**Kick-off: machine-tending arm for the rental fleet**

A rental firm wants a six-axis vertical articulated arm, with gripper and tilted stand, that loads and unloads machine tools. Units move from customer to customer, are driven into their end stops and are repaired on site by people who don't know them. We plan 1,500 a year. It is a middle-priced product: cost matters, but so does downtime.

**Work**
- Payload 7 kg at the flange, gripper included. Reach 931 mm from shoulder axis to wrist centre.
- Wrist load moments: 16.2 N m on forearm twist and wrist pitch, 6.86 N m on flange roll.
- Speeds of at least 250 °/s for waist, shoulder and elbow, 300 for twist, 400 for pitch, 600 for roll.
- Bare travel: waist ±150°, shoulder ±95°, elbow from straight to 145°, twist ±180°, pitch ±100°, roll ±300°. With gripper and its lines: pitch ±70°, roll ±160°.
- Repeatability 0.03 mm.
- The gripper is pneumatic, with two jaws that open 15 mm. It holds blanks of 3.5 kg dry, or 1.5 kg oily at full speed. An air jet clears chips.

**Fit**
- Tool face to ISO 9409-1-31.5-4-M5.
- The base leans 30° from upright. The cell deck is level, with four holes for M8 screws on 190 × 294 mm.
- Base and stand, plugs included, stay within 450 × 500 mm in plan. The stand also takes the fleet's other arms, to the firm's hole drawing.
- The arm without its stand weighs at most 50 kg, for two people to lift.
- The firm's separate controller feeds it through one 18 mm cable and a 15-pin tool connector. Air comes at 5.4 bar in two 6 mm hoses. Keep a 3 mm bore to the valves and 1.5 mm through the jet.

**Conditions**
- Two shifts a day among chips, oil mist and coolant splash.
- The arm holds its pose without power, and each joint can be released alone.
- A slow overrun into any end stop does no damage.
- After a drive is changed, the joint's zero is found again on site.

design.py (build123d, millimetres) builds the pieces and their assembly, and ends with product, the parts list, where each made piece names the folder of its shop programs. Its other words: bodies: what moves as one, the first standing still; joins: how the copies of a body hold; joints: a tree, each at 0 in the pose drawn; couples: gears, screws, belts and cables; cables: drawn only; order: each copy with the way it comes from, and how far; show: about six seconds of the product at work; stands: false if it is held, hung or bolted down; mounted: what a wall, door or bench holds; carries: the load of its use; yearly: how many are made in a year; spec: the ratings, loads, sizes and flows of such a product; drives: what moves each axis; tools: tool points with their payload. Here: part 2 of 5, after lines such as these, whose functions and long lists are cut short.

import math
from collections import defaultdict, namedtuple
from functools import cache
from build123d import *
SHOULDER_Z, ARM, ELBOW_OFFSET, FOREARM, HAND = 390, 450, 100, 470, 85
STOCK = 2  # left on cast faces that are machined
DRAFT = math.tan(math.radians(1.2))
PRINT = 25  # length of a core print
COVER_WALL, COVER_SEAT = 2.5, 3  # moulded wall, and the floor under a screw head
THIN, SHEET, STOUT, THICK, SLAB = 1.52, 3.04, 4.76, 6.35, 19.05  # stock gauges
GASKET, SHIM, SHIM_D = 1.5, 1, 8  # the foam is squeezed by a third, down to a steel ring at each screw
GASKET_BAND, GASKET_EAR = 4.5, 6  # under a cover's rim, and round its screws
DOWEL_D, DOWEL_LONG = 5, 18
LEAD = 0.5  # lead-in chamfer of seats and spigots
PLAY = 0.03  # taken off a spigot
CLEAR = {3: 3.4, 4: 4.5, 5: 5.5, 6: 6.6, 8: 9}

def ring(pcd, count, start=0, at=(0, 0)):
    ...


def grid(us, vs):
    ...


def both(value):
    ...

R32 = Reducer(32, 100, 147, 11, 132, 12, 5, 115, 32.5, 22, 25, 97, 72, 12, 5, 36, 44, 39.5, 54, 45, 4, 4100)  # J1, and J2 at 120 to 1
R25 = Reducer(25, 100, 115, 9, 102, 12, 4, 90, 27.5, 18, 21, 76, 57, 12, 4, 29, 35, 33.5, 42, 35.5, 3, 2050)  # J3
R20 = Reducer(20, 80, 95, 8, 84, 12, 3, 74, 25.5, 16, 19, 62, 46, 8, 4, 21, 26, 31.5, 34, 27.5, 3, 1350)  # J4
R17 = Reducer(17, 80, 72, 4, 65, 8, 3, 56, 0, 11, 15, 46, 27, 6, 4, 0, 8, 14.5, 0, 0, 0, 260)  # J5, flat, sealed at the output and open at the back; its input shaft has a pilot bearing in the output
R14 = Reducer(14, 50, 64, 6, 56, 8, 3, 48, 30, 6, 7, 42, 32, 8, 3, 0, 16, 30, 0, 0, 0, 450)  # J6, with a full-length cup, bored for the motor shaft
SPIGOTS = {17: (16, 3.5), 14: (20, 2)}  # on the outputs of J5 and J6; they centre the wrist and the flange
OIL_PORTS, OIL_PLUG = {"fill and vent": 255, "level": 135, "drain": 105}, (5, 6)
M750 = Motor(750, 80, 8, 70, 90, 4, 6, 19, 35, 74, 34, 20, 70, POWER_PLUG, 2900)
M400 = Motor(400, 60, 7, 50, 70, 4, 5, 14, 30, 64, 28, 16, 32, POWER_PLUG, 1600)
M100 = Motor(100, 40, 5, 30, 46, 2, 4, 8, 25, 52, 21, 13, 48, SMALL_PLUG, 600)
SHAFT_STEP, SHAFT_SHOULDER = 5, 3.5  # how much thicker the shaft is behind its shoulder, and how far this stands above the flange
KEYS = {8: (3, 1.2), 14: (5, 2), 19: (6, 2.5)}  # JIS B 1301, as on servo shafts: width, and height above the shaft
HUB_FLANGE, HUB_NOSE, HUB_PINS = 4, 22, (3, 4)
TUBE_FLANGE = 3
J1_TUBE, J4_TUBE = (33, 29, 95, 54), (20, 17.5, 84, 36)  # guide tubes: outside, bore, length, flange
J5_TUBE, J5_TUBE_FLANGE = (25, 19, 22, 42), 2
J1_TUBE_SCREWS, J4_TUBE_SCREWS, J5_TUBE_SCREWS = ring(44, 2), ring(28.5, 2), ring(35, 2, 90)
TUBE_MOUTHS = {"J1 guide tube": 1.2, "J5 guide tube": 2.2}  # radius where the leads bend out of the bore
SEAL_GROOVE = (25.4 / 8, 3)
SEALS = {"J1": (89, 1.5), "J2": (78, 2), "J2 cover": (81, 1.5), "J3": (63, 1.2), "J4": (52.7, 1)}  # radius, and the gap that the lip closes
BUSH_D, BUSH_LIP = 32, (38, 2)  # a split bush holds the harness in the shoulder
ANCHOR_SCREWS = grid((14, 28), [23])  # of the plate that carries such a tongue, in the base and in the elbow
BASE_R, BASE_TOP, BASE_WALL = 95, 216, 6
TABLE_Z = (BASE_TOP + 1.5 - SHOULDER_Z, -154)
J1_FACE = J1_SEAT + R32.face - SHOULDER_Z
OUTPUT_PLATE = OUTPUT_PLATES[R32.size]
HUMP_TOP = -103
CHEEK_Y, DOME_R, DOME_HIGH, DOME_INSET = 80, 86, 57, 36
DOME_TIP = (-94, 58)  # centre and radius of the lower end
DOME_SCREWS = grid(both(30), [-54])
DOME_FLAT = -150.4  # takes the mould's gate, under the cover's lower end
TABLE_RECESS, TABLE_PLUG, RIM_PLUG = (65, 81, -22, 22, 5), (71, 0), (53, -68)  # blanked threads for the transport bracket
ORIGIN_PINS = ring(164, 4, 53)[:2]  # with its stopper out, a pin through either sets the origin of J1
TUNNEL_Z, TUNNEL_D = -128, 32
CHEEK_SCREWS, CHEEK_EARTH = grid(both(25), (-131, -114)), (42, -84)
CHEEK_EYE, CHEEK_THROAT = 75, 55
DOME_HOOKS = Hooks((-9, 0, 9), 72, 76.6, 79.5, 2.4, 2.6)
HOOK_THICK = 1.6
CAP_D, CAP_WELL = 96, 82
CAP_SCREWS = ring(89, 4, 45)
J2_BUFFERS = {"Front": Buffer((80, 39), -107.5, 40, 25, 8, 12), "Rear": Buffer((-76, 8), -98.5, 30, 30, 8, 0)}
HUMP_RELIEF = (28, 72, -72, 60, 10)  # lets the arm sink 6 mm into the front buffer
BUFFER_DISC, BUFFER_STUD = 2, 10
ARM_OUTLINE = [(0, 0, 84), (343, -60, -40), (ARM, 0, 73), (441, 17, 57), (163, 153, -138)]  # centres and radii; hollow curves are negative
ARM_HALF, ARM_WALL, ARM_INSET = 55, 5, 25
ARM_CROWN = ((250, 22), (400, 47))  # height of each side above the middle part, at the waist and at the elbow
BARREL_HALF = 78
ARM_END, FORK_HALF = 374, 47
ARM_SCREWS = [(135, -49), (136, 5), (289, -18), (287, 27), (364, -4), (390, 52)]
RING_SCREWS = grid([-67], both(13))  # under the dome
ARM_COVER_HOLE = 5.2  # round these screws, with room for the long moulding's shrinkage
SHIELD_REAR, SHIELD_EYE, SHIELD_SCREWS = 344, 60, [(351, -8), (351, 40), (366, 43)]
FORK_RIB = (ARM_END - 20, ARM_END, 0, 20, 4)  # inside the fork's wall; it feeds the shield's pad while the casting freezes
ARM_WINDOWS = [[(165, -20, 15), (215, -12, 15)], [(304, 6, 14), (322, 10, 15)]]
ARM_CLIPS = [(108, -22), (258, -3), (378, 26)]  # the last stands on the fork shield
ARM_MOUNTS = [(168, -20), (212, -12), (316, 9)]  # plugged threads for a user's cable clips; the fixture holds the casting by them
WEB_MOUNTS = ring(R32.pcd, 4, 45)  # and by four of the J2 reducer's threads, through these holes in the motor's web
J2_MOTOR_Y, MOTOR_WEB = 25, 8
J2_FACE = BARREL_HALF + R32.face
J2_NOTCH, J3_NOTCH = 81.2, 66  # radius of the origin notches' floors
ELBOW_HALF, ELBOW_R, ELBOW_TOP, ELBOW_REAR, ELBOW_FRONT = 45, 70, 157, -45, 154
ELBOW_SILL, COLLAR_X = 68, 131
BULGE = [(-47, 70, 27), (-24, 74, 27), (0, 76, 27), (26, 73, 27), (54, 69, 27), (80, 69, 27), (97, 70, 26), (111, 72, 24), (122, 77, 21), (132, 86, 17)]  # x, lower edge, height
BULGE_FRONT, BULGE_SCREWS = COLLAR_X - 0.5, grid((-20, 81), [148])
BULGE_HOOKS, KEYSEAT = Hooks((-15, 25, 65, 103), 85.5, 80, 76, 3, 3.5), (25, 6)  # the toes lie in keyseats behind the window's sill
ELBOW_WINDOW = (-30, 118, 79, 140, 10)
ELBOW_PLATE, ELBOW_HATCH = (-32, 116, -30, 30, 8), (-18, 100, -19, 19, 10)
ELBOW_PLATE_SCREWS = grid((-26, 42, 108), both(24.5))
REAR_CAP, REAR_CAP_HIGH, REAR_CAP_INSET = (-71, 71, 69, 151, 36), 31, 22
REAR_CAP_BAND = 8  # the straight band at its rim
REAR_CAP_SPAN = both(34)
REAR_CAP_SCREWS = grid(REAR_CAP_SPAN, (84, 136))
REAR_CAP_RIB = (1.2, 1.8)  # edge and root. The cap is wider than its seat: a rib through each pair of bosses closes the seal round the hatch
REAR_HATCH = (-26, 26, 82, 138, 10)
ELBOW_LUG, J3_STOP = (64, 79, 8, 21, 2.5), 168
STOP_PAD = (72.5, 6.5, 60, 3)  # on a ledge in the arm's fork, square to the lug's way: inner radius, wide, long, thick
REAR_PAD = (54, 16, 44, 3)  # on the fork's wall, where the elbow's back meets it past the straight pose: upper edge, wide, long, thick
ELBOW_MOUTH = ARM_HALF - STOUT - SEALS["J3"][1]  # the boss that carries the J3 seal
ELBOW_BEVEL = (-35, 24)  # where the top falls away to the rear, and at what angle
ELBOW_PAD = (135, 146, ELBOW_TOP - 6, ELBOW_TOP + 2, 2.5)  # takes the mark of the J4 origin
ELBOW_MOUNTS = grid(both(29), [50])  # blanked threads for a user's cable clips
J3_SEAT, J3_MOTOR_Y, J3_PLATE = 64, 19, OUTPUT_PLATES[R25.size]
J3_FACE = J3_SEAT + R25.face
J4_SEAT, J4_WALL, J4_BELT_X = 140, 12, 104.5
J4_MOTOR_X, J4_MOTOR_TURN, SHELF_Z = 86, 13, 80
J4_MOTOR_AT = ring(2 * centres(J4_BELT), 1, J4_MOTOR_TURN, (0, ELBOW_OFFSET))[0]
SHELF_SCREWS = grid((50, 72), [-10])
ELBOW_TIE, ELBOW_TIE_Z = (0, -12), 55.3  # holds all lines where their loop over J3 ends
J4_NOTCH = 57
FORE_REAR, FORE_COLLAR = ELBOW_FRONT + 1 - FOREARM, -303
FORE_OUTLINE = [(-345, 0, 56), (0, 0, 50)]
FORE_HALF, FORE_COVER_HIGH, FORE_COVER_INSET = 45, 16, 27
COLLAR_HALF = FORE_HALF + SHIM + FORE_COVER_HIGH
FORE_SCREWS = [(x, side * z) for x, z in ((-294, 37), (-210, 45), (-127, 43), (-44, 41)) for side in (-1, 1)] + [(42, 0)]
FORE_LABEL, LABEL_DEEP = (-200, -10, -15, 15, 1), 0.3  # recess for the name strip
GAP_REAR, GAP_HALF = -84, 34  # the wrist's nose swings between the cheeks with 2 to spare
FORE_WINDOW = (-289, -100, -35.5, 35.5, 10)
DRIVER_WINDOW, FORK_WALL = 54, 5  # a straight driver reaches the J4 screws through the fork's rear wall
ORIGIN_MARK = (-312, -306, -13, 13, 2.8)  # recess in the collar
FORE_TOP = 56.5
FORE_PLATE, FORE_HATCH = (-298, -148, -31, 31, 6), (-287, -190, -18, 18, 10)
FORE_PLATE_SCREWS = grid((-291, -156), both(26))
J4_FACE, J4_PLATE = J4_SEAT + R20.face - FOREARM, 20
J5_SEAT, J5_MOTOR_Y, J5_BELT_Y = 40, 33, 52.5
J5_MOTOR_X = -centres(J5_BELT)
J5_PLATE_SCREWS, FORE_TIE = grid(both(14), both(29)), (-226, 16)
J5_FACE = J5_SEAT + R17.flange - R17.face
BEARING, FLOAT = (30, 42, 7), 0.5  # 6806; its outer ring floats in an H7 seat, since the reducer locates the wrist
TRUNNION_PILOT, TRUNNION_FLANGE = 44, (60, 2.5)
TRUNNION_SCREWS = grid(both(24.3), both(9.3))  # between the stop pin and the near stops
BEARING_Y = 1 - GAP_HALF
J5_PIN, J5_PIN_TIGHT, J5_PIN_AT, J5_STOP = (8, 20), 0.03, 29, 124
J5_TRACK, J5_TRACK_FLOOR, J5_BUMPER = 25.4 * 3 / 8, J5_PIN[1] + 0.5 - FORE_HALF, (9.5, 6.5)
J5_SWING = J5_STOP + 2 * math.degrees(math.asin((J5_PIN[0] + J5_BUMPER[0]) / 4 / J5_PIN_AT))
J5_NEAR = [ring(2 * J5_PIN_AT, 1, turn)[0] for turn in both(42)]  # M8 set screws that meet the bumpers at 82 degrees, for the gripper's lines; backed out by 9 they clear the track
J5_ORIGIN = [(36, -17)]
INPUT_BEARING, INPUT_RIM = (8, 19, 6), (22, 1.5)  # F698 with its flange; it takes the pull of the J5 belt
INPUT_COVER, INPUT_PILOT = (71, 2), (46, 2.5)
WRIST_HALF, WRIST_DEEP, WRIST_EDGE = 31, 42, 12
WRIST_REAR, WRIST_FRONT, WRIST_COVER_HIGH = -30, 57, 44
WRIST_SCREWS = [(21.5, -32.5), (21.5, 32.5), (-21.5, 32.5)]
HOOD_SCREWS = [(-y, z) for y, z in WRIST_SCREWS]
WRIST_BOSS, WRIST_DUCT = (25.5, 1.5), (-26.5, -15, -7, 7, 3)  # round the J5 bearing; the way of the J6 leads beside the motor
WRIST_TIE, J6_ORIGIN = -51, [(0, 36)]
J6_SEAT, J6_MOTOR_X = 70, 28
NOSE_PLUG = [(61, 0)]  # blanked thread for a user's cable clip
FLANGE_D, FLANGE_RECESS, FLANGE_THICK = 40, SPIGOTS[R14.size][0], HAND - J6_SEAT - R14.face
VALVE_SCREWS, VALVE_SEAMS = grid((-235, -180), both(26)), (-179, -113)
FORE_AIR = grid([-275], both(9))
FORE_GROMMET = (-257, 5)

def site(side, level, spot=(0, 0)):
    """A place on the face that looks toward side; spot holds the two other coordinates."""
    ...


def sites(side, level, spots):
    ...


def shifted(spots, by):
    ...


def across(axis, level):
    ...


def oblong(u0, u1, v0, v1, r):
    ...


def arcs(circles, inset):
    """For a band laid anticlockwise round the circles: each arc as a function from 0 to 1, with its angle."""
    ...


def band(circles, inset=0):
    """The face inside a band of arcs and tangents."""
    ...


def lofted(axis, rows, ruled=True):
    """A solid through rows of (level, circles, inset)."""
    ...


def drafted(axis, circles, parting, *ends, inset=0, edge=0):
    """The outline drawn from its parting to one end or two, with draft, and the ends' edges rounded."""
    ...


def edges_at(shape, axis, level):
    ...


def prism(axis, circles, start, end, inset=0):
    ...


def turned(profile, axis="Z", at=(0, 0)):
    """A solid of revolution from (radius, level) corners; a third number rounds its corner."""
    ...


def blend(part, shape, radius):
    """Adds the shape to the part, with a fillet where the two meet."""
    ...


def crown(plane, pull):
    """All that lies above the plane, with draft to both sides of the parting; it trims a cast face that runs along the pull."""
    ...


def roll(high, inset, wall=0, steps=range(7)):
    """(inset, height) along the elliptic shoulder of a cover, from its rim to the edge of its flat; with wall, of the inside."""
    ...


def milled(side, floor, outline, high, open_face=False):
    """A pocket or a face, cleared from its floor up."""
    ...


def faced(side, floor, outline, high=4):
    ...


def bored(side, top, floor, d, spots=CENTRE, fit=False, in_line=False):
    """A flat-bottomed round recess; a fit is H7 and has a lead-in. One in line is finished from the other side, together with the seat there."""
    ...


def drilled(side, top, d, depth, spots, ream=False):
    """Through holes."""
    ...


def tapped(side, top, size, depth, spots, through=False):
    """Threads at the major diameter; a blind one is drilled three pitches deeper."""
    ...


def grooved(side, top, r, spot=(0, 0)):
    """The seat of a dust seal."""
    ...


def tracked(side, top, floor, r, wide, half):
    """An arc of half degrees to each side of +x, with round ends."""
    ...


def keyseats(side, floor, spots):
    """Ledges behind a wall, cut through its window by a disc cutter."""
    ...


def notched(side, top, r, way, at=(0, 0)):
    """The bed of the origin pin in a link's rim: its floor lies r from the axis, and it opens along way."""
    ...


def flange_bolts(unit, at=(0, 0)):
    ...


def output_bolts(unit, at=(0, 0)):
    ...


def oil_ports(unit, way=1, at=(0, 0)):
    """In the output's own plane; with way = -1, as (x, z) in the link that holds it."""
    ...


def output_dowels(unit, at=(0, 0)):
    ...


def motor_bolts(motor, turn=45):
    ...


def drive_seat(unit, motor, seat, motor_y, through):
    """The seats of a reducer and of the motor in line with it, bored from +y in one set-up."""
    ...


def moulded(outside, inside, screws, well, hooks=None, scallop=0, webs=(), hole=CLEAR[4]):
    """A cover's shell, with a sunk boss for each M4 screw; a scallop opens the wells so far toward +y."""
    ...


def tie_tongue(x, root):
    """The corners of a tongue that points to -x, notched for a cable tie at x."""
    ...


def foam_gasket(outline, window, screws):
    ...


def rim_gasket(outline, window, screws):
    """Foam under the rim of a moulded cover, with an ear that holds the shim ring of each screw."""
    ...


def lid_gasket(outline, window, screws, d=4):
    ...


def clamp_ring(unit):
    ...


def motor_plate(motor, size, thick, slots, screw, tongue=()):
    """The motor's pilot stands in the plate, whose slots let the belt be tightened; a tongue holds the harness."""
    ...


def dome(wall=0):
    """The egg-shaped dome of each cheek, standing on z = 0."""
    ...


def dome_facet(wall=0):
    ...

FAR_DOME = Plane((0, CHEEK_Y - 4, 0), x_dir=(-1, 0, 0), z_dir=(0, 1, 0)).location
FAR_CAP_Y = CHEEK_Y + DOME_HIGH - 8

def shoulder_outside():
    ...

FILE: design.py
@cache
def shoulder_cores():
    floor, low = J1_FACE + OUTPUT_PLATE + STOCK, TABLE_Z[0]
    cup, body, well = R32.od / 2 + 2.5, R32.body / 2 + 3, CAP_WELL / 2 - STOCK
    with BuildPart() as pocket:  # lightens the cheek below the reducer
        add(FAR_DOME * dome(7).split(dome_facet(8), Keep.BOTTOM))
        add(prism("Y", oblong(-70, 70, floor + 4, -60, 5), CHEEK_Y + 6, 130), mode=Mode.INTERSECT)
        add(prism("Y", [(0, 0, cup + 7)], 70, 140), mode=Mode.SUBTRACT)
    with BuildPart() as waist:
        add(lofted("Z", [(floor + 0.5, [(0, -42, 28), (0, 0, 56), (0, 48, 28), (0, 0, 56)], 0), (HUMP_TOP - 7, [(0, -40, 30), (0, 0, 50), (0, 42, 34), (0, 0, 50)], 0)]))
        front = J2_BUFFERS["Front"]
        add(Rot(0, front.lean, 0) * prism("Z", [(*front.at, front.d / 2 + 6)], front.seat - 8, front.seat + front.high), mode=Mode.SUBTRACT)
        add(turned([(0, low - PRINT - 6), (cup, low - PRINT + 6), (cup, low + 7, 3), (body, low + 7), (body, J1_FACE - 4, 2), (14, J1_FACE - 4), (14, floor), (well, floor), (well, HUMP_TOP + 11), (0, HUMP_TOP + 17)]))
        add(turned([(0, -CHEEK_Y - 36), (TUNNEL_D / 2, -CHEEK_Y - 32), (TUNNEL_D / 2, 95), (0, 95)], "Y", (0, TUNNEL_Z)))
        add(pocket.part)
    outer = J2_FACE + OUTPUT_PLATE + STOCK
    cheek = turned([(0, CHEEK_Y - 30), (cup, CHEEK_Y - 18), (cup, J2_FACE - 7, 3), (body, J2_FACE - 7), (body, J2_FACE - 4, 2), (21, J2_FACE - 4), (21, outer), (well, outer, 3), (well, FAR_CAP_Y + 20), (0, FAR_CAP_Y + 26)], "Y")
    return [waist.part, cheek]


def make_shoulder():
    floor, (front, rear) = J1_FACE + OUTPUT_PLATE, J2_BUFFERS.values()
    with BuildPart() as shoulder:
        add(shoulder_outside())
        add(shoulder_cores(), mode=Mode.SUBTRACT)
        faced("-Z", TABLE_Z[0], (-98, 98, -98, 98), 5)
        bored("-Z", J1_FACE - 5, J1_FACE - 2, R32.body + 4)
        bored("-Z", J1_FACE - 2, J1_FACE, R32.out, fit=True)
        bored("-Z", J1_FACE, floor + 3, J1_TUBE[0], fit=True)
        drilled("-Z", J1_FACE, CLEAR[5], OUTPUT_PLATE + STOCK, output_bolts(R32))
        drilled("-Z", J1_FACE, DOWEL_D, OUTPUT_PLATE + STOCK, output_dowels(R32), ream=True)
        drilled("-Z", TABLE_Z[0], DOWEL_D, 22, ORIGIN_PINS, ream=True)
        faced("+Z", rear.seat, (-BASE_R - 3, -20, -15, 31), 6)
        bored("+Z", HUMP_TOP + 5, HUMP_TOP, CAP_D + 2)
        bored("+Z", HUMP_TOP, floor, CAP_WELL)
        tapped("+Z", HUMP_TOP, 3, 7, CAP_SCREWS, through=True)
        tapped("+Z", floor, 3, 6, J1_TUBE_SCREWS)
        milled("+Z", HUMP_TOP, HUMP_RELIEF, 6)
        with Locations(Rot(0, front.lean, 0)):
            bored("+Z", front.seat + front.high, front.seat, front.d + 4, [front.at])
        for buffer in (front, rear):
            with Locations(Rot(0, buffer.lean, 0)):
                tapped("+Z", buffer.seat, buffer.stud, BUFFER_STUD + 2, [buffer.at])
        milled("+Z", TABLE_Z[1] + 0.5, TABLE_RECESS, 12)
        tapped("+Z", TABLE_Z[1] + 0.5, 4, 12, [TABLE_PLUG], through=True)
        tapped("+Z", TABLE_Z[1] + 2, 4, 7, [RIM_PLUG])
        milled("-Y", CHEEK_Y, (*both(DOME_R + 6), -DOME_R, DOME_R + 6, 10), 4)
        bored("-Y", J2_FACE - 5, J2_FACE - 2, R32.body + 4)
        bored("-Y", J2_FACE - 2, J2_FACE, R32.out, fit=True)
        drilled("-Y", J2_FACE, CLEAR[5], OUTPUT_PLATE + STOCK, output_bolts(R32))
        drilled("-Y", J2_FACE, DOWEL_D, OUTPUT_PLATE + STOCK, output_dowels(R32), ream=True)
        drilled("-Y", J2_FACE, CLEAR[OIL_PLUG[0]], OUTPUT_PLATE + STOCK, oil_ports(R32, -1))
        notched("-Y", CHEEK_Y, J2_NOTCH, (-1, 0))
        milled("-Y", -CHEEK_Y, (-62, 62, TABLE_Z[1] + 1, HUMP_TOP + 14, 10), 16)
        bored("-Y", -CHEEK_Y, BUSH_LIP[1] - CHEEK_Y, BUSH_LIP[0] + 0.5, [(0, TUNNEL_Z)])
        tapped("-Y", -CHEEK_Y, 5, 9, CHEEK_SCREWS)
        faced("+Y", FAR_CAP_Y, (-64, 64, -80, 56))
        bored("+Y", FAR_CAP_Y, J2_FACE + OUTPUT_PLATE, CAP_WELL)
        tapped("+Y", FAR_CAP_Y, 3, 6.5, CAP_SCREWS)
    return shoulder.part


DOME_OUTLINE, DOME_RIM = [(0, 0, DOME_R), (0, *DOME_TIP)], STOUT + SHIM


def make_shoulder_cover():
    """The near dome, from above the cable cheek and its gasket."""
    outside, inside = [dome(wall).split(dome_facet(wall), Keep.BOTTOM).split(Plane.XY.offset(DOME_RIM - bool(wall))).moved(Pos(0, 0, -DOME_RIM)) for wall in (0, 3)]
    webs = [drafted("Z", [(x, v, HOOK_THICK / 2 + 55 * DRAFT) for x in (u, 3 * u)], 62, -3) for u, v in DOME_SCREWS]  # lead the screws' pull out to the rim
    with BuildPart() as cover:
        moulded(outside & drafted("Z", oblong(-100, 100, DOME_FLAT, 100, 5), 0, DOME_HIGH), inside, DOME_SCREWS, 9, DOME_HOOKS, webs=webs)
    return cover.part


def make_shoulder_gasket():
    return rim_gasket(band(DOME_OUTLINE, 0.6), band(DOME_OUTLINE, GASKET_BAND), DOME_SCREWS)


HOOK_BAY = DOME_HOOKS.at[-1] + 4


def cheek_outline():
    (left, level), (right, _) = DOME_SCREWS
    with BuildSketch() as outline:
        add(band(DOME_OUTLINE, 0.2))
        Circle(CHEEK_EYE, mode=Mode.SUBTRACT)  # the harness swings in here
        add(band(oblong(left - 7, right + 7, -CHEEK_EYE - 14, level + 7, 7)))
        Circle(CHEEK_THROAT, mode=Mode.SUBTRACT)  # and the motor turns in here
        add(band(oblong(*both(HOOK_BAY), CHEEK_THROAT, DOME_HOOKS.throat + 0.3, 1)), mode=Mode.SUBTRACT)
        with Locations((0, TUNNEL_Z)):
            Circle(BUSH_D / 2, mode=Mode.SUBTRACT)
        with Locations(*CHEEK_SCREWS):
            Circle(CLEAR[5] / 2, mode=Mode.SUBTRACT)
    return outline.sketch


def make_cable_cheek():
    """Carries the near dome, and is the face that the arm cover's seal wipes"""
    with BuildPart() as cheek:
        extrude(cheek_outline(), amount=STOUT)
        milled("-Z", STOUT - DOME_HOOKS.ledge, (*both(HOOK_BAY + 0.5), CHEEK_EYE - 8, DOME_HOOKS.tip + 0.5, 3.3), STOUT)  # takes the toes of the dome's hooks
        tapped("+Z", STOUT, 4, STOUT, [*DOME_SCREWS, CHEEK_EARTH], through=True)
    return cheek.part


def make_shoulder_clamp_ring():
    return clamp_ring(R32)


def make_joint_cap_gasket():
    return lid_gasket([(0, 0, CAP_D / 2)], [(0, 0, CAP_WELL / 2)], CAP_SCREWS, 3)


def make_joint_cap():
    with BuildPart() as cap:
        with BuildSketch():
            Circle(CAP_D / 2)
            with Locations(*CAP_SCREWS):
                Circle(CLEAR[3] / 2, mode=Mode.SUBTRACT)
        extrude(amount=THIN)
    return cap.part


# ================================================================ upper arm
def arm_crown(x):
    (x0, low), (x1, high) = ARM_CROWN
    f = min(max((x - x0) / (x1 - x0), 0), 1)
    return low + (high - low) * f * f * (3 - 2 * f)


@cache
def arm_side(wall=0, inset=0, base=0):
    """One rounded side of the arm, standing on z = base: a lofted shoulder under a facet that rises to the elbow."""
    def outline(by):
        bends, steps = [arc for arc, _ in arcs(ARM_OUTLINE, by)], [k / 14 for k in range(15)]
        for arc, following in zip(bends, bends[1:] + bends[:1]):
            yield [arc(f) for f in steps]
            yield [arc(1) + (following(0) - arc(1)) * f for f in steps]

    def rib(rim, edge):
        return [rim + (edge - rim).normalized() * by + Vector(0, 0, h) for by, h in roll(arm_crown(edge.X), ARM_INSET - inset, wall, range(-1, 8))]

    strips = [[Edge.make_spline(list(row), parameters=list(range(len(row)))) for row in zip(*map(rib, rims, edges))] for rims, edges in zip(outline(inset), outline(ARM_INSET))]
    skin = Shell.make_loft([Wire(row) for row in zip(*strips)])
    (x0, low), (x1, high) = [(x, h - wall) for x, h in ARM_CROWN]
    with BuildPart() as block:
        with BuildSketch(Plane.XZ):
            with BuildLine():
                Bezier((x0, low), ((2 * x0 + x1) / 3, low), ((x0 + 2 * x1) / 3, high), (x1, high))
                Polyline((x1, high), (ARM + 100, high), (ARM + 100, base), (-100, base), (-100, low), (x0, low))
            make_face()
        extrude(amount=120, both=True)
    return min(block.part.solid().split(skin, Keep.ALL), key=lambda piece: piece.bounding_box(optimal=False).size.Y)


def far_side(wall, inset):
    return (across("Y", ARM_HALF) * arm_side(wall, inset, -1)).mirror(across("Y", ARM_HALF))


ARM_PARTING = -ARM_HALF - STOCK
ARM_CAP_Y = ARM_HALF + ARM_CROWN[1][1] - 1.5
ELBOW_AXIS = [(ARM, 0)]
STOP_LEDGE = Pos(ARM, 0, 0) * Rot(0, J3_STOP, 0) * Pos(STOP_PAD[0], 0, ELBOW_LUG[2] - STOP_PAD[3])
REAR_PAD_SEAT = Plane((ARM_END - 2 - DRAFT * ARM_PARTING, 0, REAR_PAD[0]), x_dir=(0, 0, -1), z_dir=(1, -DRAFT, 0)).location


@cache
def upper_arm_outside():
    with BuildPart() as arm:
        add(drafted("Y", ARM_OUTLINE, ARM_PARTING, ARM_HALF))
        add(far_side(0, 2.8))
        add(drafted("Y", [(0, 0, DOME_R)], ARM_PARTING, BARREL_HALF + STOCK))
    return arm.part


@cache
def upper_arm_fork_print():
    return drafted("Y", oblong(ARM_END - 2, ARM + 92, -92, 92, 6), ARM_PARTING, ARM_PARTING - PRINT, FORK_HALF)


@cache
def upper_arm_cores():
    inner, neck, pilot, web = DOME_R - 6, R32.body / 2 - 2.5, M750.pilot / 2 - 2.5, J2_MOTOR_Y + MOTOR_WEB + STOCK
    barrel = turned([(0, ARM_PARTING - PRINT), (inner - 1, ARM_PARTING - PRINT), (inner, ARM_PARTING), (inner - 2, J2_MOTOR_Y - STOCK, 4), (pilot, J2_MOTOR_Y - STOCK), (pilot, web), (inner - 2, web, 4),
                     (inner - 3, BARREL_HALF - 12, 4), (neck, BARREL_HALF - 12), (neck - 1, BARREL_HALF + PRINT), (0, BARREL_HALF + PRINT)], "Y")
    barrel -= [prism("Y", [(x, z, 6), (x - 14, z, 6)], ARM_PARTING, -ARM_HALF + 14) for x, z in RING_SCREWS]
    with BuildPart() as beam:
        add(drafted("Y", ARM_OUTLINE, -ARM_HALF + 6, ARM_HALF, inset=ARM_WALL))
        fillet(edges_at(beam.part, "Y", -ARM_HALF + 6), 3)
        add(far_side(ARM_WALL, 2.8))
        add(prism("Y", [(0, 0, DOME_R - 1)], -60, 110), mode=Mode.SUBTRACT)
        split(bisect_by=Plane.YZ.offset(ARM_END - 8), keep=Keep.BOTTOM)
        add(prism("Y", oblong(SHIELD_REAR - 3, ARM_END, -60, 70, 3), -ARM_HALF, -ARM_HALF + 19), mode=Mode.SUBTRACT)  # pad of the fork shield
        add(prism("Y", oblong(*FORK_RIB), -ARM_HALF, 2 * ARM_HALF), mode=Mode.SUBTRACT)
        for x, z in ARM_SCREWS[:4]:
            add(prism("Y", [(x, z, 8)], -ARM_HALF, -ARM_HALF + 15), mode=Mode.SUBTRACT)
        for window in ARM_WINDOWS:
            add(drafted("Y", window, ARM_PARTING, ARM_PARTING - PRINT, -ARM_HALF + 8))
    with BuildPart() as fork:
        add(upper_arm_fork_print())
        add(STOP_LEDGE * prism("Y", oblong(0, 14, -16, 0, 0.5), -36, FORK_HALF + 1), mode=Mode.SUBTRACT)
        cup, body, outer, well = R25.od / 2 + 5, R25.body / 2 + 3, J3_FACE + J3_PLATE + STOCK, R25.out_pcd / 2 + 4
        add(turned([(0, FORK_HALF - 1), (cup + 0.5, FORK_HALF - 1), (cup - 0.5, J3_SEAT + 4), (cup - 3, J3_FACE - 10), (cup - 6, J3_FACE - 6), (body, J3_FACE - 6), (body, J3_FACE - 4), (19, J3_FACE - 4), (19, outer),
                    (well, outer, 3), (well - 1, ARM_CAP_Y + PRINT), (0, ARM_CAP_Y + PRINT)], "Y", ELBOW_AXIS[0]))
    return [barrel, beam.part, fork.part]


CLIP_SCREWS = grid([0], both(19))
CLIP_TURN = 8  # the clips lie square to the arm's waist
CLIP_THREADS = [spot for at in ARM_CLIPS for spot in ring(2 * CLIP_SCREWS[1][1], 2, 90 + CLIP_TURN, at)]


def make_upper_arm():
    with BuildPart() as arm:
        add(upper_arm_outside())
        add(upper_arm_cores(), mode=Mode.SUBTRACT)
        faced("-Y", -ARM_HALF, (-90, 402, -90, 90))
        tapped("-Y", -ARM_HALF, 4, 8.5, ARM_SCREWS[:4] + RING_SCREWS)
        tapped("-Y", -ARM_HALF, 3, 6, CLIP_THREADS[:4], through=True)
        milled("-Y", STOUT - ARM_HALF, (SHIELD_REAR, ARM_END + 22, -55, 80, 10), STOUT)
        tapped("-Y", STOUT - ARM_HALF, 4, 8.5, SHIELD_SCREWS)
        bored("-Y", STOUT - ARM_HALF, STOUT - ARM_HALF + 3, 5, ARM_SCREWS[4:5])  # room for a screw's tip
        drilled("-Y", J2_MOTOR_Y - STOCK, CLEAR[R32.bolt], MOTOR_WEB + 2 * STOCK, WEB_MOUNTS)
        bored("-Y", J3_FACE - 5, J3_FACE - 2, R25.body + 4, ELBOW_AXIS)
        bored("-Y", J3_FACE - 2, J3_FACE, R25.out, ELBOW_AXIS, fit=True)
        drilled("-Y", J3_FACE, CLEAR[4], J3_PLATE + STOCK, output_bolts(R25, ELBOW_AXIS[0]))
        drilled("-Y", J3_FACE, DOWEL_D, J3_PLATE + STOCK, output_dowels(R25, ELBOW_AXIS[0]), ream=True)
        drilled("-Y", J3_FACE, CLEAR[OIL_PLUG[0]], J3_PLATE + STOCK, oil_ports(R25, -1, ELBOW_AXIS[0]))
        notched("-Y", FORK_HALF, J3_NOTCH, (0, -1), ELBOW_AXIS[0])
        drive_seat(R32, M750, BARREL_HALF, J2_MOTOR_Y, through=True)
        grooved("+Y", BARREL_HALF, SEALS["J2"][0])
        notched("+Y", BARREL_HALF, J2_NOTCH, (0, 1))
        for x, z in ARM_MOUNTS:
            tapped("+Y", round(ARM_HALF + arm_crown(x)) + 1, 4, ARM_WALL + 3, [(x, z)], through=True)
        faced("+Y", ARM_CAP_Y, (ARM - 85, ARM + 60, -60, 60))
        bored("+Y", ARM_CAP_Y, J3_FACE + J3_PLATE, R25.out_pcd + 12, ELBOW_AXIS)
        tapped("+Y", ARM_CAP_Y, 3, 6.5, shifted(CAP_SCREWS, ELBOW_AXIS[0]))
    return arm.part


def make_elbow_clamp_ring():
    return clamp_ring(R25)


ARM_COVER_LIP, ARM_COVER_EYE = CHEEK_Y - SEALS["J2 cover"][1] - ARM_HALF - SHIM, (10, 0, 64)


def arm_cover_eye():
    """Passes the motor, and the harness with its plugs; for service the cover swings aside on the harness"""
    return prism("Z", [ARM_COVER_EYE], ARM_COVER_LIP - 8, ARM_COVER_LIP + 1)


@cache
def arm_cover_shell():
    barrel, r, (wide, depth) = [(0, 0, DOME_R)], SEALS["J2 cover"][0], SEAL_GROOVE
    with BuildPart() as cover:
        moulded(arm_side() + drafted("Z", barrel, 0, ARM_COVER_LIP), arm_side(3, 0, -1) + drafted("Z", barrel, -1, ARM_COVER_LIP - 3, inset=3), ARM_SCREWS + RING_SCREWS, 11, hole=ARM_COVER_HOLE)
        with Locations((0, 0, ARM_COVER_LIP)):  # the seat of the seal
            add(turned([(r - 5, -1), (r - 4.8, -depth - 2.2), (r + 3.4, -depth - 2.2), (r + 3.6, -1)]))
            add(turned([(r - wide / 2, 1), (r - wide / 2, -depth), (r + wide / 2, -depth), (r + wide / 2, 1)]), mode=Mode.SUBTRACT)
    return cover.part


def make_arm_cover():
    with BuildPart() as cover:
        add(arm_cover_shell())
        add(arm_cover_eye(), mode=Mode.SUBTRACT)
    return cover.part


def make_arm_gasket():
    outline, window = [(band(ARM_OUTLINE, inset) + band([(0, 0, DOME_R)], inset)).face() for inset in (0.2, GASKET_BAND)]
    return rim_gasket(outline, window, ARM_SCREWS + RING_SCREWS)


def make_fork_shield():
    """Carries the arm's face on round J3: the cover's gasket lies on one side, and the elbow's seal wipes the other"""
    with BuildPart() as shield:
        with BuildSketch():
            add(band(ARM_OUTLINE, 0.2))
            split(bisect_by=Plane.YZ.offset(SHIELD_REAR))
            with Locations(*ELBOW_AXIS):
                Circle(SHIELD_EYE, mode=Mode.SUBTRACT)
            with Locations(*SHIELD_SCREWS):
                Circle(CLEAR[4] / 2, mode=Mode.SUBTRACT)
        extrude(amount=STOUT)
        tapped("+Z", STOUT, 4, STOUT, ARM_SCREWS[4:], through=True)
        tapped("+Z", STOUT, 3, STOUT, CLIP_THREADS[4:], through=True)
    return shield.part


# ================================================================ elbow block
def collar(half_high, half_wide=COLLAR_HALF, z=0):
    """The faceted section on both sides of the J4 seam."""
    side, corner = half_wide - 4, half_wide - 21
    right = [(corner, z - half_high + 13, 12), (side, z - 25, 4), (side, z + 25, 4), (corner, z + half_high - 13, 12)]
    return [(0, z - half_high + 30, 30), *right, (0, z + half_high - 30, 30), *[(-y, v, r) for y, v, r in reversed(right)]]


NECK = [(0, 0, ELBOW_R), (89, 17, -19), (132, 62, 15), (132, 90, 15), (-25, 90, 15), (-54, 51, 16)]
J4_AXIS, ELBOW_ANCHOR = [(0, ELBOW_OFFSET)], shifted(ANCHOR_SCREWS, ELBOW_TIE)


@cache
def elbow_outside():
    high = ELBOW_TOP - ELBOW_OFFSET - 0.5
    with BuildPart() as elbow:
        add(drafted("Y", NECK, 0, *both(ELBOW_HALF - 1), edge=9))
        add(drafted("Y", oblong(ELBOW_REAR - 3, COLLAR_X - 1, ELBOW_SILL + 0.5, ELBOW_TOP + 3, 4), 0, *both(ELBOW_HALF + STOCK)))
        add(lofted("X", [(88, collar(high, 42, ELBOW_OFFSET - 3), 0), (COLLAR_X - 3, collar(high, z=ELBOW_OFFSET), 0), (ELBOW_FRONT + 4, collar(high, z=ELBOW_OFFSET), 0)]))
        add(crown(Plane(site("+X", ELBOW_FRONT + 3)), "+Y"), mode=Mode.SUBTRACT)
        add(crown(Plane(Pos(ELBOW_BEVEL[0], 0, ELBOW_TOP) * Rot(0, -ELBOW_BEVEL[1], 0)), "+Y"), mode=Mode.SUBTRACT)
        blend(elbow, drafted("Y", [(0, 0, R25.od / 2 + 2.5)], ELBOW_HALF - 8, J3_SEAT + STOCK), 2)  # reaches into the arm's far cheek
        add(drafted("Y", oblong(*ELBOW_LUG), 0, *both(33), edge=1.5))  # meets the J3 stop
        add(drafted("Y", [(0, 0, ELBOW_R - 2.5)], -ELBOW_HALF + 12, -ELBOW_MOUTH - STOCK))
        add(drafted("Y", oblong(*ELBOW_PAD), 0, *both(13), edge=1))
    return elbow.part

@cache
def elbow_cores():
    inside, bulkhead = ELBOW_HALF - 7, J4_SEAT - J4_WALL
    neck, pilot, web = R25.body / 2 - 2.5, M400.pilot / 2 - 2.5, J3_MOTOR_Y + MOTOR_WEB + STOCK
    with BuildPart() as core:
        add(drafted("Y", [(0, 0, ELBOW_R - 6), (89, 17, -25), (bulkhead - 9, 61, 9), (bulkhead - 9, 134, 9), (-25, 134, 9), (-45, 66, -10), (-44, 44, 9)], 0, *both(inside), edge=5))
        add(prism("Z", oblong(*ELBOW_HATCH), 135, ELBOW_TOP - 4, inset=2))
        add(prism("X", oblong(*REAR_HATCH), ELBOW_REAR + 3, -25, inset=2))
        add(prism("Y", [(0, 0, R25.body / 2 + 7)], J3_MOTOR_Y - STOCK, 50), mode=Mode.SUBTRACT)  # cup of the J3 drive
        add(prism("Y", oblong(44, 78, SHELF_Z - 10, SHELF_Z - 2, 3), -50, 50), mode=Mode.SUBTRACT)  # shelf of the J4 motor
        add(prism("Z", oblong(46, 76, -15, 15, 3), SHELF_Z - 4, SHELF_Z + STOCK), mode=Mode.SUBTRACT)
        (rear, side), (front, _) = ELBOW_ANCHOR  # ledge and bosses of the harness anchor
        add(prism("Z", oblong(rear - 7, front + 7, side - 6, 50, 5), ELBOW_TIE_Z - 9, ELBOW_TIE_Z - 2), mode=Mode.SUBTRACT)
        add(prism("Z", oblong(rear - 7, front + 7, J3_MOTOR_Y + 1, 50, 5), 35, ELBOW_TIE_Z - 4), mode=Mode.SUBTRACT)
        add([prism("Z", [(x, y, 5)], ELBOW_TIE_Z - 3, ELBOW_TIE_Z + STOCK) for x, y in ELBOW_ANCHOR], mode=Mode.SUBTRACT)
        add(turned([(0, 0), (pilot, 0), (pilot, web), (neck + 0.5, web, 3), (neck - 1, J3_SEAT + PRINT), (0, J3_SEAT + PRINT)], "Y"))
        add(drafted("Y", [(0, 0, ELBOW_R - 11)], -inside + 8, -ARM_HALF - PRINT))
        for side in (-1, 1):
            add(drafted("Y", oblong(*ELBOW_WINDOW), side * (inside - 6), side * (ELBOW_HALF + PRINT + 5)))
        bore, recess = R20.body / 2 - 2.5, R20.od / 2 - 0.5
        add(turned([(0, bulkhead - 6), (bore, bulkhead - 6), (bore, J4_SEAT + STOCK), (recess, J4_SEAT + STOCK, 3), (recess, ELBOW_FRONT + 20), (0, ELBOW_FRONT + 28)], "X", J4_AXIS[0]))
    return [core.part]


def make_elbow_block():
    with BuildPart() as elbow:
        add(elbow_outside())
        add(elbow_cores(), mode=Mode.SUBTRACT)
        for side, way in (("+Y", 1), ("-Y", -1)):  # seats of the side covers
            milled(side, way * ELBOW_HALF, (ELBOW_REAR - 25, COLLAR_X, ELBOW_SILL, ELBOW_TOP + 25, 16), 19)
        drive_seat(R25, M400, J3_SEAT, J3_MOTOR_Y, through=False)
        notched("+Y", ELBOW_HALF - 2, J3_NOTCH, (0, -1))
        bored("-Y", -ELBOW_MOUTH - 3, -ELBOW_MOUTH, 2 * ELBOW_R)
        grooved("-Y", -ELBOW_MOUTH, SEALS["J3"][0])
        faced("+X", ELBOW_FRONT, (-66, 66, 36, 162))
        bored("+X", ELBOW_FRONT, J4_SEAT, R20.od + 4, J4_AXIS)
        grooved("+X", ELBOW_FRONT, SEALS["J4"][0], J4_AXIS[0])
        notched("+X", ELBOW_FRONT, J4_NOTCH, (1, 0), J4_AXIS[0])
        bored("+X", J4_SEAT, J4_SEAT - J4_WALL - 2, R20.body, J4_AXIS, fit=True)
        tapped("+X", J4_SEAT, R20.bolt, 9, flange_bolts(R20, J4_AXIS[0]))
        faced("+Z", ELBOW_TOP, (ELBOW_REAR - 5, ELBOW_PAD[1] + 2, -50, 50))
        milled("+Z", ELBOW_TOP - 16, ELBOW_HATCH, 16)
        milled("+Z", SHELF_Z, (41, 81, -18, 18, 10), 3)
        tapped("+Z", ELBOW_TOP, 4, 8, ELBOW_PLATE_SCREWS)
        tapped("+Z", SHELF_Z, 4, 10, SHELF_SCREWS, through=True)
        bored("+Z", ELBOW_TIE_Z + 3, ELBOW_TIE_Z, 11, ELBOW_ANCHOR)
        tapped("+Z", ELBOW_TIE_Z, 4, 9, ELBOW_ANCHOR, through=True)
        for side, way in (("+Y", 1), ("-Y", -1)):
            tapped(side, way * ELBOW_HALF, 4, 8, BULGE_SCREWS)
            keyseats(side, way * (ELBOW_HALF - BULGE_HOOKS.ledge - KEYSEAT[1]), grid(BULGE_HOOKS.at, [BULGE_HOOKS.tip - 1 + KEYSEAT[0] / 2]))
        milled("-X", ELBOW_REAR, (-60, 60, ELBOW_SILL, ELBOW_TOP + 14, 10), 16)
        milled("-X", ELBOW_REAR + 13, REAR_HATCH, 13)
        tapped("-X", ELBOW_REAR, 4, 7.5, REAR_CAP_SCREWS)
        bored("-X", -ELBOW_R - 1, -ELBOW_R + 4, 11, ELBOW_MOUNTS)
        tapped("-X", -ELBOW_R + 4, 4, 7.5, ELBOW_MOUNTS)
    return elbow.part


def bulge(wall=0):
    """The near side cover's body: a flat band between a slanted lower facet and a round shoulder."""
    top = ELBOW_TOP - 1
    rows = [(x, [(low + 12, -1.5, 12), (112, -60, 20), (top - 0.8 * high - 5 * (x < ELBOW_BEVEL[0]), -1.5, 0.8 * high), (120, high - 4, 4), (100, high - 4, 4)], wall) for x, low, high in BULGE]
    return lofted("X", rows, ruled=False) & drafted("Z", oblong(ELBOW_REAR, BULGE_FRONT, 40, 180, 5), -bool(wall), 40, inset=wall)


def make_elbow_cover_right():
    with BuildPart() as cover:
        moulded(bulge(), bulge(COVER_WALL), BULGE_SCREWS, 12, BULGE_HOOKS, scallop=12)
    return cover.part


def make_elbow_cover_left():
    with BuildPart() as cover:
        add(make_elbow_cover_right())
        mirror(about=Plane.XZ, mode=Mode.REPLACE)
    return cover.part


def make_elbow_gasket():
    return rim_gasket(-bulge().faces().sort_by(Axis.Z)[0], band(oblong(*ELBOW_WINDOW)), BULGE_SCREWS)


def make_elbow_cap():
    y0, y1, z0, z1, r = REAR_CAP
    outlines = [oblong(y0, y1, z0, z1 - 0.28 * h, r) for _, h in roll(REAR_CAP_HIGH, REAR_CAP_INSET)]  # its top falls away
    outside, inside = [lofted("Z", [(h, outline, inset) for outline, (inset, h) in zip(outlines, roll(REAR_CAP_HIGH, REAR_CAP_INSET, wall))], ruled=False) for wall in (0, 3)]
    outside += lofted("Z", [(0, outlines[0], -0.3), (REAR_CAP_BAND, oblong(y0, y1, z0, z1 - 0.28 * REAR_CAP_BAND, r), 0.3)])
    ribs = [lofted("Z", [(h, [(y, z, thick / 2) for z in (z0, z1)], 0) for h, thick in zip((-1, REAR_CAP_HIGH), REAR_CAP_RIB)]) for y in REAR_CAP_SPAN]
    with BuildPart() as cap:
        moulded(outside, inside, REAR_CAP_SCREWS, 9, webs=ribs)
    return cap.part


def make_cap_gasket():
    return foam_gasket(REAR_CAP, REAR_HATCH, REAR_CAP_SCREWS)


def make_elbow_plate():
    with BuildPart() as plate:
        with BuildSketch():
            add(band(oblong(*ELBOW_PLATE)))
            with Locations(*ELBOW_PLATE_SCREWS):
                Circle(CLEAR[4] / 2, mode=Mode.SUBTRACT)
        extrude(amount=THIN)
    return plate.part


def make_elbow_plate_gasket():
    return lid_gasket(oblong(*ELBOW_PLATE), oblong(*ELBOW_HATCH), ELBOW_PLATE_SCREWS)


BRACKET_BEND = 3  # inside radius
BRACKET_FOOT = (44, -17.5, 36)  # rear edge, and its two sides
BRACKET_LEG, BRACKET_HEAD = 16, 21  # the upright's inner edge; half the square that carries the motor


def bracket_foot():
    """The corners of the foot, as (x, y), from its far side round to the bend."""
    (rear, near, far), front = BRACKET_FOOT, J4_MOTOR_X - BRACKET_BEND - 5
    return [(rear, far), (rear, near), (front, near), (front, BRACKET_LEG)]


def bracket_upright():
    """The corners of the upright, as (y, z), from the end of the bend."""
    (y, z), start = J4_MOTOR_AT, SHELF_Z + SHEET + BRACKET_BEND
    return [(BRACKET_LEG, start), (BRACKET_FOOT[2], start), (BRACKET_FOOT[2] + 3, z - BRACKET_HEAD + 1), (y + 13, z - BRACKET_HEAD + 1), (y + BRACKET_HEAD, z - 11), (y + BRACKET_HEAD, z + 19), (y + 19, z + BRACKET_HEAD), (BRACKET_LEG, z + BRACKET_HEAD)]


def make_j4_motor_bracket():
    bend_x, bend_z = J4_MOTOR_X - BRACKET_BEND, SHELF_Z + SHEET + BRACKET_BEND
    with BuildPart() as bracket:
        with BuildSketch(Plane.XY.offset(SHELF_Z)):
            Polygon(*bracket_foot(), (bend_x, BRACKET_LEG), (bend_x, BRACKET_FOOT[2]), align=None)
            with Locations(*SHELF_SCREWS):
                SlotCenterToCenter(4, CLEAR[4], rotation=90, mode=Mode.SUBTRACT)
        extrude(amount=SHEET)
        revolve(bracket.faces().sort_by(Axis.X)[-1], Axis((bend_x, 0, bend_z), (0, -1, 0)), 90)
        with BuildSketch(Plane.YZ.offset(J4_MOTOR_X)):
            Polygon(*bracket_upright(), align=None)
            with Locations(J4_MOTOR_AT):
                Circle(M100.pilot / 2 + 0.15, mode=Mode.SUBTRACT)
                with Locations(*motor_bolts(M100)):
                    Circle(CLEAR[4] / 2, mode=Mode.SUBTRACT)
        extrude(amount=SHEET)
    return bracket.part


# ================================================================ forearm
@cache
def forearm_outside():
    u0, u1, v0, v1, _ = FORE_PLATE
    with BuildPart() as forearm:
        add(drafted("Y", FORE_OUTLINE, 0, *both(FORE_HALF + STOCK)))
        split(bisect_by=Plane.YZ.offset(FORE_COLLAR - 1))
        add(prism("X", collar(FORE_OUTLINE[0][2]), FORE_REAR - 4, FORE_COLLAR + 4) - crown(Plane(site("+X", FORE_COLLAR + 3)), "+Y"))
        add(crown(Plane(site("-X", FORE_REAR - 3)), "+Y"), mode=Mode.SUBTRACT)
        add(drafted("Y", oblong(u0 - 1, u1 + 1, 45, FORE_TOP + STOCK, 3), 0, v0 - 1, v1 + 1))  # pad of the top plate
        add(drafted("Y", oblong(u0 - 1, u0 + 45, -FORE_TOP - STOCK, -45, 3), 0, -22, 22))  # pad of the optional lower outlet
    return forearm.part


@cache
def forearm_cores():
    inside = FORE_HALF - 8
    with BuildPart() as room:
        add(drafted("Y", [(-299, -42, 8), (GAP_REAR - 14, -39, 8), (GAP_REAR - 14, 39, 8), (-299, 42, 8)], 0, *both(inside), inset=0.5, edge=3))
        add(prism("X", [(0, 0, 29)], FORE_REAR, J4_FACE + J4_PLATE + STOCK), mode=Mode.SUBTRACT)
        for x, z in FORE_SCREWS[:6]:
            for side in (-1, 1):
                add(prism("Y", [(x, z, 6), (x, 1.3 * z, 6)], side * (FORE_HALF - 14), side * FORE_HALF), mode=Mode.SUBTRACT)
        for side in (-1, 1):
            add(drafted("Y", oblong(*FORE_WINDOW), side * (inside - 2), side * (FORE_HALF + PRINT), inset=0.5))
        for low, high in ((24, 60), (-60, -24)):  # ledges of the J5 motor plate
            add(prism("Y", oblong(J5_MOTOR_X - 22, J5_MOTOR_X + 22, low, high, 4), J5_MOTOR_Y - 8, J5_MOTOR_Y + 1.5), mode=Mode.SUBTRACT)
        add(prism("X", [(0, 0, DRIVER_WINDOW / 2)], GAP_REAR - 2 * FORK_WALL, GAP_REAR + 2))
        add(drafted("Y", oblong(GAP_REAR - 1, 72, -74, 74, 8), 0, *both(GAP_HALF), edge=4))
    return [room.part]


def make_forearm():
    inner = J4_FACE + J4_PLATE
    with BuildPart() as forearm:
        add(forearm_outside())
        add(forearm_cores(), mode=Mode.SUBTRACT)
        for side, way in (("+Y", 1), ("-Y", -1)):
            milled(side, way * FORE_HALF, (FORE_COLLAR, 62, -68, 68, 10), 19)
            milled(side, -way, (inner, inner + 22, -35.5, 35.5, 8), FORE_HALF + 1)  # seat of the J4 screws
            tapped(side, way * FORE_HALF, 4, 8.5, FORE_SCREWS[:6])
            tapped(side, way * FORE_HALF, 4, FORE_HALF - GAP_HALF, FORE_SCREWS[6:], through=True)
        bored("+Y", FORE_HALF, J5_SEAT, R17.od + 2)
        bored("+Y", J5_SEAT, GAP_HALF - 1, R17.body, fit=True)
        tapped("+Y", J5_SEAT, R17.bolt, J5_SEAT - GAP_HALF, flange_bolts(R17), through=True)
        milled("+Y", J5_MOTOR_Y, (J5_MOTOR_X - 32, J5_MOTOR_X + 32, -36.8, 36.8, 8), FORE_HALF - J5_MOTOR_Y)
        tapped("+Y", J5_MOTOR_Y, 4, 8, shifted(J5_PLATE_SCREWS, (J5_MOTOR_X, 0)), through=True)
        milled("-Y", 1.5 - COLLAR_HALF, ORIGIN_MARK, 2)
        bored("-Y", -FORE_HALF, -GAP_HALF + 1, TRUNNION_PILOT, fit=True, in_line=True)
        tapped("-Y", -FORE_HALF, 3, 7, TRUNNION_SCREWS)
        drilled("-Y", -FORE_HALF, J5_PIN[0] - J5_PIN_TIGHT, FORE_HALF - GAP_HALF, [(J5_PIN_AT, 0)], ream=True)
        tapped("-Y", -FORE_HALF, 8, FORE_HALF - GAP_HALF, J5_NEAR, through=True)
        drilled("-Y", -FORE_HALF, DOWEL_D, FORE_HALF - GAP_HALF, J5_ORIGIN, ream=True)
        for side, way in (("+Z", 1), ("-Z", -1)):
            faced(side, way * FORE_TOP, (FORE_REAR - 5, FORE_PLATE[1] + 3, -50, 50))
        milled("+Z", FORE_TOP - 11, FORE_HATCH, 11)
        tapped("+Z", FORE_TOP, 4, 12, FORE_PLATE_SCREWS)
        bored("+Z", FORE_TOP, FORE_TOP - 3, 5, VALVE_SCREWS)  # room for the tips of the valve block's screws
        faced("-X", FORE_REAR, (-65, 65, -60, 60))
        notched("-X", FORE_REAR, J4_NOTCH, (1, 0))
        bored("-X", FORE_REAR, J4_FACE - 2, R20.body + 4)
        bored("-X", J4_FACE - 2, J4_FACE, R20.out, fit=True)
        bored("-X", J4_FACE, inner + 1, J4_TUBE[0], fit=True)
        drilled("-X", J4_FACE, CLEAR[4], J4_PLATE, output_bolts(R20))
        bored("-X", J4_FACE, inner - 8, 5, J4_TUBE_SCREWS)
        tapped("-X", inner - 8, 3, 8, J4_TUBE_SCREWS, through=True)
    return forearm.part


def forearm_side(wall=0):
    edge, slope = FORE_HALF * DRAFT + wall, 1.08 * wall
    side = lofted("Z", [(-1, FORE_OUTLINE, edge), (6.5 - slope + 0.4 * wall, FORE_OUTLINE, edge + 0.3), (FORE_COVER_HIGH - wall, FORE_OUTLINE, FORE_COVER_INSET + 0.2 * wall)])
    side = side.fillet(7 - wall, edges_at(side, "Z", 6.5 - slope + 0.4 * wall))
    return side & drafted("Z", oblong(FORE_COLLAR + 0.5, 80, -80, 80, 5), -0.5 * bool(wall), 30, inset=wall)


def make_forearm_cover():
    with BuildPart() as cover:
        moulded(forearm_side(), forearm_side(COVER_WALL), FORE_SCREWS, 10)
        add(drafted("Z", oblong(*FORE_LABEL), FORE_COVER_HIGH + 1, FORE_COVER_HIGH - LABEL_DEEP), mode=Mode.SUBTRACT)
    return cover.part


def make_forearm_gasket():
    (rear, _, high), (_, _, r) = FORE_OUTLINE
    x = FORE_COLLAR + 6
    z = r + (high - r) * x / rear - 6.5
    outline = [(x, z, 6.5), (x, -z, 6.5), (0, 0, r)]
    return rim_gasket(band(outline, 1), band(outline, 1 + GASKET_BAND), FORE_SCREWS)


def make_forearm_plate_gasket():
    return lid_gasket(oblong(*FORE_PLATE), oblong(*FORE_HATCH), FORE_PLATE_SCREWS + VALVE_SCREWS)


def make_forearm_plate():
    with BuildPart() as plate:
        with BuildSketch():
            add(band(oblong(*FORE_PLATE)))
            with Locations(*FORE_PLATE_SCREWS):
                Circle(CLEAR[4] / 2, mode=Mode.SUBTRACT)
            with Locations(FORE_GROMMET):
                Circle(4.5, mode=Mode.SUBTRACT)
            with Locations(*FORE_AIR):
                Circle(6.2, mode=Mode.SUBTRACT)  # M12 bulkhead couplings
        extrude(amount=SHEET)
        tapped("+Z", SHEET, 3, SHEET, VALVE_SCREWS, through=True)
    return plate.part


def make_j5_motor_plate():
    return motor_plate(M100, (48, 69), SHEET, J5_PLATE_SCREWS, 4, shifted(tie_tongue(FORE_TIE[0] - J5_MOTOR_X, 0), (0, -FORE_TIE[1])))


# ================================================================ wrist
@cache
def wrist_outside():
    with BuildPart() as wrist:
        add(drafted("Y", oblong(WRIST_REAR - 25, WRIST_FRONT, -WRIST_DEEP - 0.3, WRIST_DEEP + 0.3, 14), 0, *both(WRIST_HALF), edge=WRIST_EDGE))
        add(turned([(0, WRIST_FRONT - 14), (WRIST_HALF - 3, WRIST_FRONT - 14), (R14.od / 2, WRIST_FRONT - 4), (R14.od / 2, J6_SEAT + 4), (0, J6_SEAT + 4)], "X"))
        add(drafted("Y", [(0, 0, WRIST_BOSS[0])], 2 - WRIST_HALF, -WRIST_HALF - WRIST_BOSS[1]))
        add(crown(Plane(site("-X", WRIST_REAR - 2.5)), "+Y"), mode=Mode.SUBTRACT)
        add(crown(Plane(site("+X", J6_SEAT + 2.5)), "+Y"), mode=Mode.SUBTRACT)
    return wrist.part


@cache
def wrist_cores():
    web, bore = J6_SEAT - R14.depth + 1, R14.body / 2 - STOCK
    with BuildPart() as core:
        add(drafted("Y", oblong(WRIST_REAR - PRINT, J6_MOTOR_X - STOCK, -35, 35, 8), 0, *both(22.5), edge=6))
        for y, z in WRIST_SCREWS:
            add(prism("X", [(y, z, 6), (1.3 * y, 1.2 * z, 8)], WRIST_REAR - PRINT - 1, WRIST_REAR + 15), mode=Mode.SUBTRACT)
        add(prism("X", oblong(*WRIST_DUCT), WRIST_REAR - 6, -10))
        add(turned([(0, J6_MOTOR_X - 12), (13, J6_MOTOR_X - 12), (13, web), (bore, web, 3), (bore, J6_SEAT + 18), (0, J6_SEAT + 22)], "X"))
    return [core.part]


def make_wrist_housing():
    web, boss, seat = J6_SEAT - R14.depth - 1, -WRIST_HALF - WRIST_BOSS[1], BEARING_Y + BEARING[2] + FLOAT
    with BuildPart() as wrist:
        add(wrist_outside())
        add(wrist_cores(), mode=Mode.SUBTRACT)
        faced("-X", WRIST_REAR, (-34, 34, -45, 45))
        milled("-X", J6_MOTOR_X, (-22, 22, -22, 22, 8), J6_MOTOR_X - WRIST_REAR)
        tapped("-X", WRIST_REAR, 4, 8.5, WRIST_SCREWS)
        faced("+X", J6_SEAT, (-36, 36, -36, 36))
        bored("+X", J6_SEAT, web, R14.body, fit=True)
        bored("+X", web, J6_MOTOR_X - 1, M100.pilot, fit=True)
        tapped("+X", J6_SEAT, R14.bolt, 8, flange_bolts(R14))
        bored("+X", WRIST_FRONT, WRIST_FRONT - 11, DOWEL_D, J6_ORIGIN)
        tapped("-X", J6_MOTOR_X, M100.bolt, 6.5, motor_bolts(M100, -45))
        bored("-Y", boss, seat, BEARING[1], fit=True)
        bored("-Y", seat, J5_FACE - 4, BEARING[1] - 4)
        tracked("-Y", boss, J5_TRACK_FLOOR, J5_PIN_AT, J5_TRACK, J5_SWING)
        bored("-Y", -WRIST_HALF, 6 - WRIST_HALF, DOWEL_D, J5_ORIGIN)
        bored("+Y", WRIST_HALF, J5_FACE, R17.out + 1)
        bored("+Y", J5_FACE, J5_FACE - 5, SPIGOTS[R17.size][0], fit=True, in_line=True)
        drilled("+Y", J5_FACE, CLEAR[4], 4, output_bolts(R17))
        tapped("-Z", -R14.od / 2, 3, 10, NOSE_PLUG, through=True)
    return wrist.part


def wrist_hood(wall=0):
    hood = (drafted("Z", oblong(-WRIST_HALF, WRIST_HALF, -WRIST_DEEP, WRIST_DEEP, WRIST_EDGE), -bool(wall), 60, inset=wall)
            & prism("X", [(-26, WRIST_COVER_HIGH - 50, 50), (40, -18, 40)], -40, 40, inset=wall)).solid()
    rim = [e for e in hood.edges() if min((e @ f).Z for f in (0, 1)) > 1 and not (abs((e @ 0.5).X) < 1 and abs((e @ 0.5).Y) < 30)]
    return hood.fillet(9 - wall, rim)


def make_wrist_cover():
    with BuildPart() as cover:
        moulded(wrist_hood(), wrist_hood(COVER_WALL), HOOD_SCREWS, 9)
    return cover.part


def make_wrist_gasket():
    outline = oblong(*both(WRIST_HALF), *both(WRIST_DEEP), WRIST_EDGE)
    return rim_gasket(band(outline, 0.3), band(outline, GASKET_BAND), HOOD_SCREWS)


# ================================================================ turned pieces
# (diameter, length) from the flange on z = 0 upward, and the bore
SLEEVES = {
    "J2 hub": ([(R32.in_d, HUB_FLANGE), (R32.bore - PLAY / 2, HUB_NOSE)], M750.shaft),
    "J3 hub": ([(R25.in_d, HUB_FLANGE), (R25.bore - PLAY / 2, HUB_NOSE)], M400.shaft),
    "J1 guide tube": ([(J1_TUBE[3], TUBE_FLANGE), (J1_TUBE[0] - 0.1, J1_TUBE[2])], J1_TUBE[1]),
    "J4 guide tube": ([(J4_TUBE[3], TUBE_FLANGE), (J4_TUBE[0] - 0.1, J4_TUBE[2])], J4_TUBE[1]),
    "J5 guide tube": ([(J5_TUBE[3], J5_TUBE_FLANGE), (J5_TUBE[0] - 0.1, J5_TUBE[2])], J5_TUBE[1]),
    "Trunnion": ([TRUNNION_FLANGE, (TRUNNION_PILOT - PLAY, FORE_HALF - GAP_HALF), (BEARING[0] + 3, GAP_HALF + BEARING_Y), (BEARING[0] + 0.01, BEARING[2])], J5_TUBE[0]),  # journal k5
    "J5 bearing housing": ([INPUT_COVER, (INPUT_PILOT[0] - PLAY, INPUT_PILOT[1])], INPUT_BEARING[1] - 0.01),  # seat M7
    "Tool flange": ([(FLANGE_D - PLAY, FLANGE_THICK)], FLANGE_RECESS),
}
# Under the flange: a hub's collar reaches back to the shoulder of its motor's shaft
COLLARS = {"J2 hub": (M750.shaft + 9, BARREL_HALF - R32.end - HUB_FLANGE - J2_MOTOR_Y - SHAFT_SHOULDER), "J3 hub": (M400.shaft + 7, J3_SEAT - R25.end - HUB_FLANGE - J3_MOTOR_Y - SHAFT_SHOULDER)}


def sleeve(name):
    (steps, bore), (collar_d, under) = SLEEVES[name], COLLARS.get(name, (0, 0))
    profile, z = [(collar_d / 2 - LEAD, -under), (collar_d / 2, LEAD - under), (collar_d / 2, 0)] if under else [], 0
    for d, length in steps:
        profile += [(d / 2, z)] if z else [(d / 2 - LEAD, 0), (d / 2, LEAD)]
        z += length
        profile += [(d / 2, z - LEAD), (d / 2 - LEAD, z)]
    if name in TUBE_MOUTHS:
        profile += [(bore / 2, level, TUBE_MOUTHS[name]) for level in (z, 0)]
    else:
        profile += [(bore / 2 + LEAD, z), (bore / 2, z - LEAD), (bore / 2, LEAD - under), (bore / 2 + LEAD, -under)]
    add(turned(profile))


def key(shaft, start, end, play=0):
    """A parallel key on +x; with play, its keyway."""
    wide, high = KEYS[shaft]
    return Pos(0, -(wide + play) / 2, start) * Solid.make_box(shaft / 2 + high + 10 * play, wide + play, end - start)


def input_bolts(unit):
    return ring(unit.in_pcd, 6, 30)


def spanner_holes(unit):
    return sites("+Z", HUB_FLANGE + HUB_NOSE, ring(unit.bore - 5.5, 2, 90))


def motor_hub(name, unit, motor):
    with BuildPart() as hub:
        sleeve(name)
        add(key(motor.shaft, -COLLARS[name][1], HUB_FLANGE + HUB_NOSE, 0.02), mode=Mode.SUBTRACT)
        drilled("-Z", 0, CLEAR[unit.in_bolt], HUB_FLANGE, input_bolts(unit))
        d, deep = HUB_PINS
        with Locations(*spanner_holes(unit)):
            add(turned([(0, 0), (0, -deep), (d / 2, 0.3 * d - deep), (d / 2, 0)]), mode=Mode.SUBTRACT)
    return hub.part


def make_j2_hub():
    return motor_hub("J2 hub", R32, M750)


def make_j3_hub():
    return motor_hub("J3 hub", R25, M400)


def make_j1_guide_tube():
    with BuildPart() as tube:
        sleeve("J1 guide tube")
        drilled("-Z", 0, CLEAR[3], TUBE_FLANGE, J1_TUBE_SCREWS)
    return tube.part


def make_j4_guide_tube():
    with BuildPart() as tube:
        sleeve("J4 guide tube")
        drilled("-Z", 0, CLEAR[3], TUBE_FLANGE, J4_TUBE_SCREWS)
    return tube.part


def make_j5_guide_tube():  # lines the trunnion, and stands out past both of its edges
    with BuildPart() as tube:
        sleeve("J5 guide tube")
        drilled("-Z", 0, CLEAR[3], J5_TUBE_FLANGE, J5_TUBE_SCREWS)
    return tube.part


def make_trunnion():
    with BuildPart() as trunnion:
        sleeve("Trunnion")
        drilled("-Z", 0, CLEAR[3], TRUNNION_FLANGE[1], TRUNNION_SCREWS)
        tapped("-Z", 0, 3, 5, J5_TUBE_SCREWS)
        for x, y in J5_NEAR:  # the near stops are turned past the flange's rim
            milled("-Z", TRUNNION_FLANGE[1], (x - 4.5, 40, *sorted((y - math.copysign(4.5, y), math.copysign(40, y))), 4.5), 4)
    return trunnion.part


def make_j5_bearing_housing():
    with BuildPart() as housing:
        sleeve("J5 bearing housing")
        drilled("-Z", 0, CLEAR[R17.bolt], INPUT_COVER[1], flange_bolts(R17))
    return housing.part


FLANGE_SEAT = FLANGE_THICK - 4  # under its sunk screws
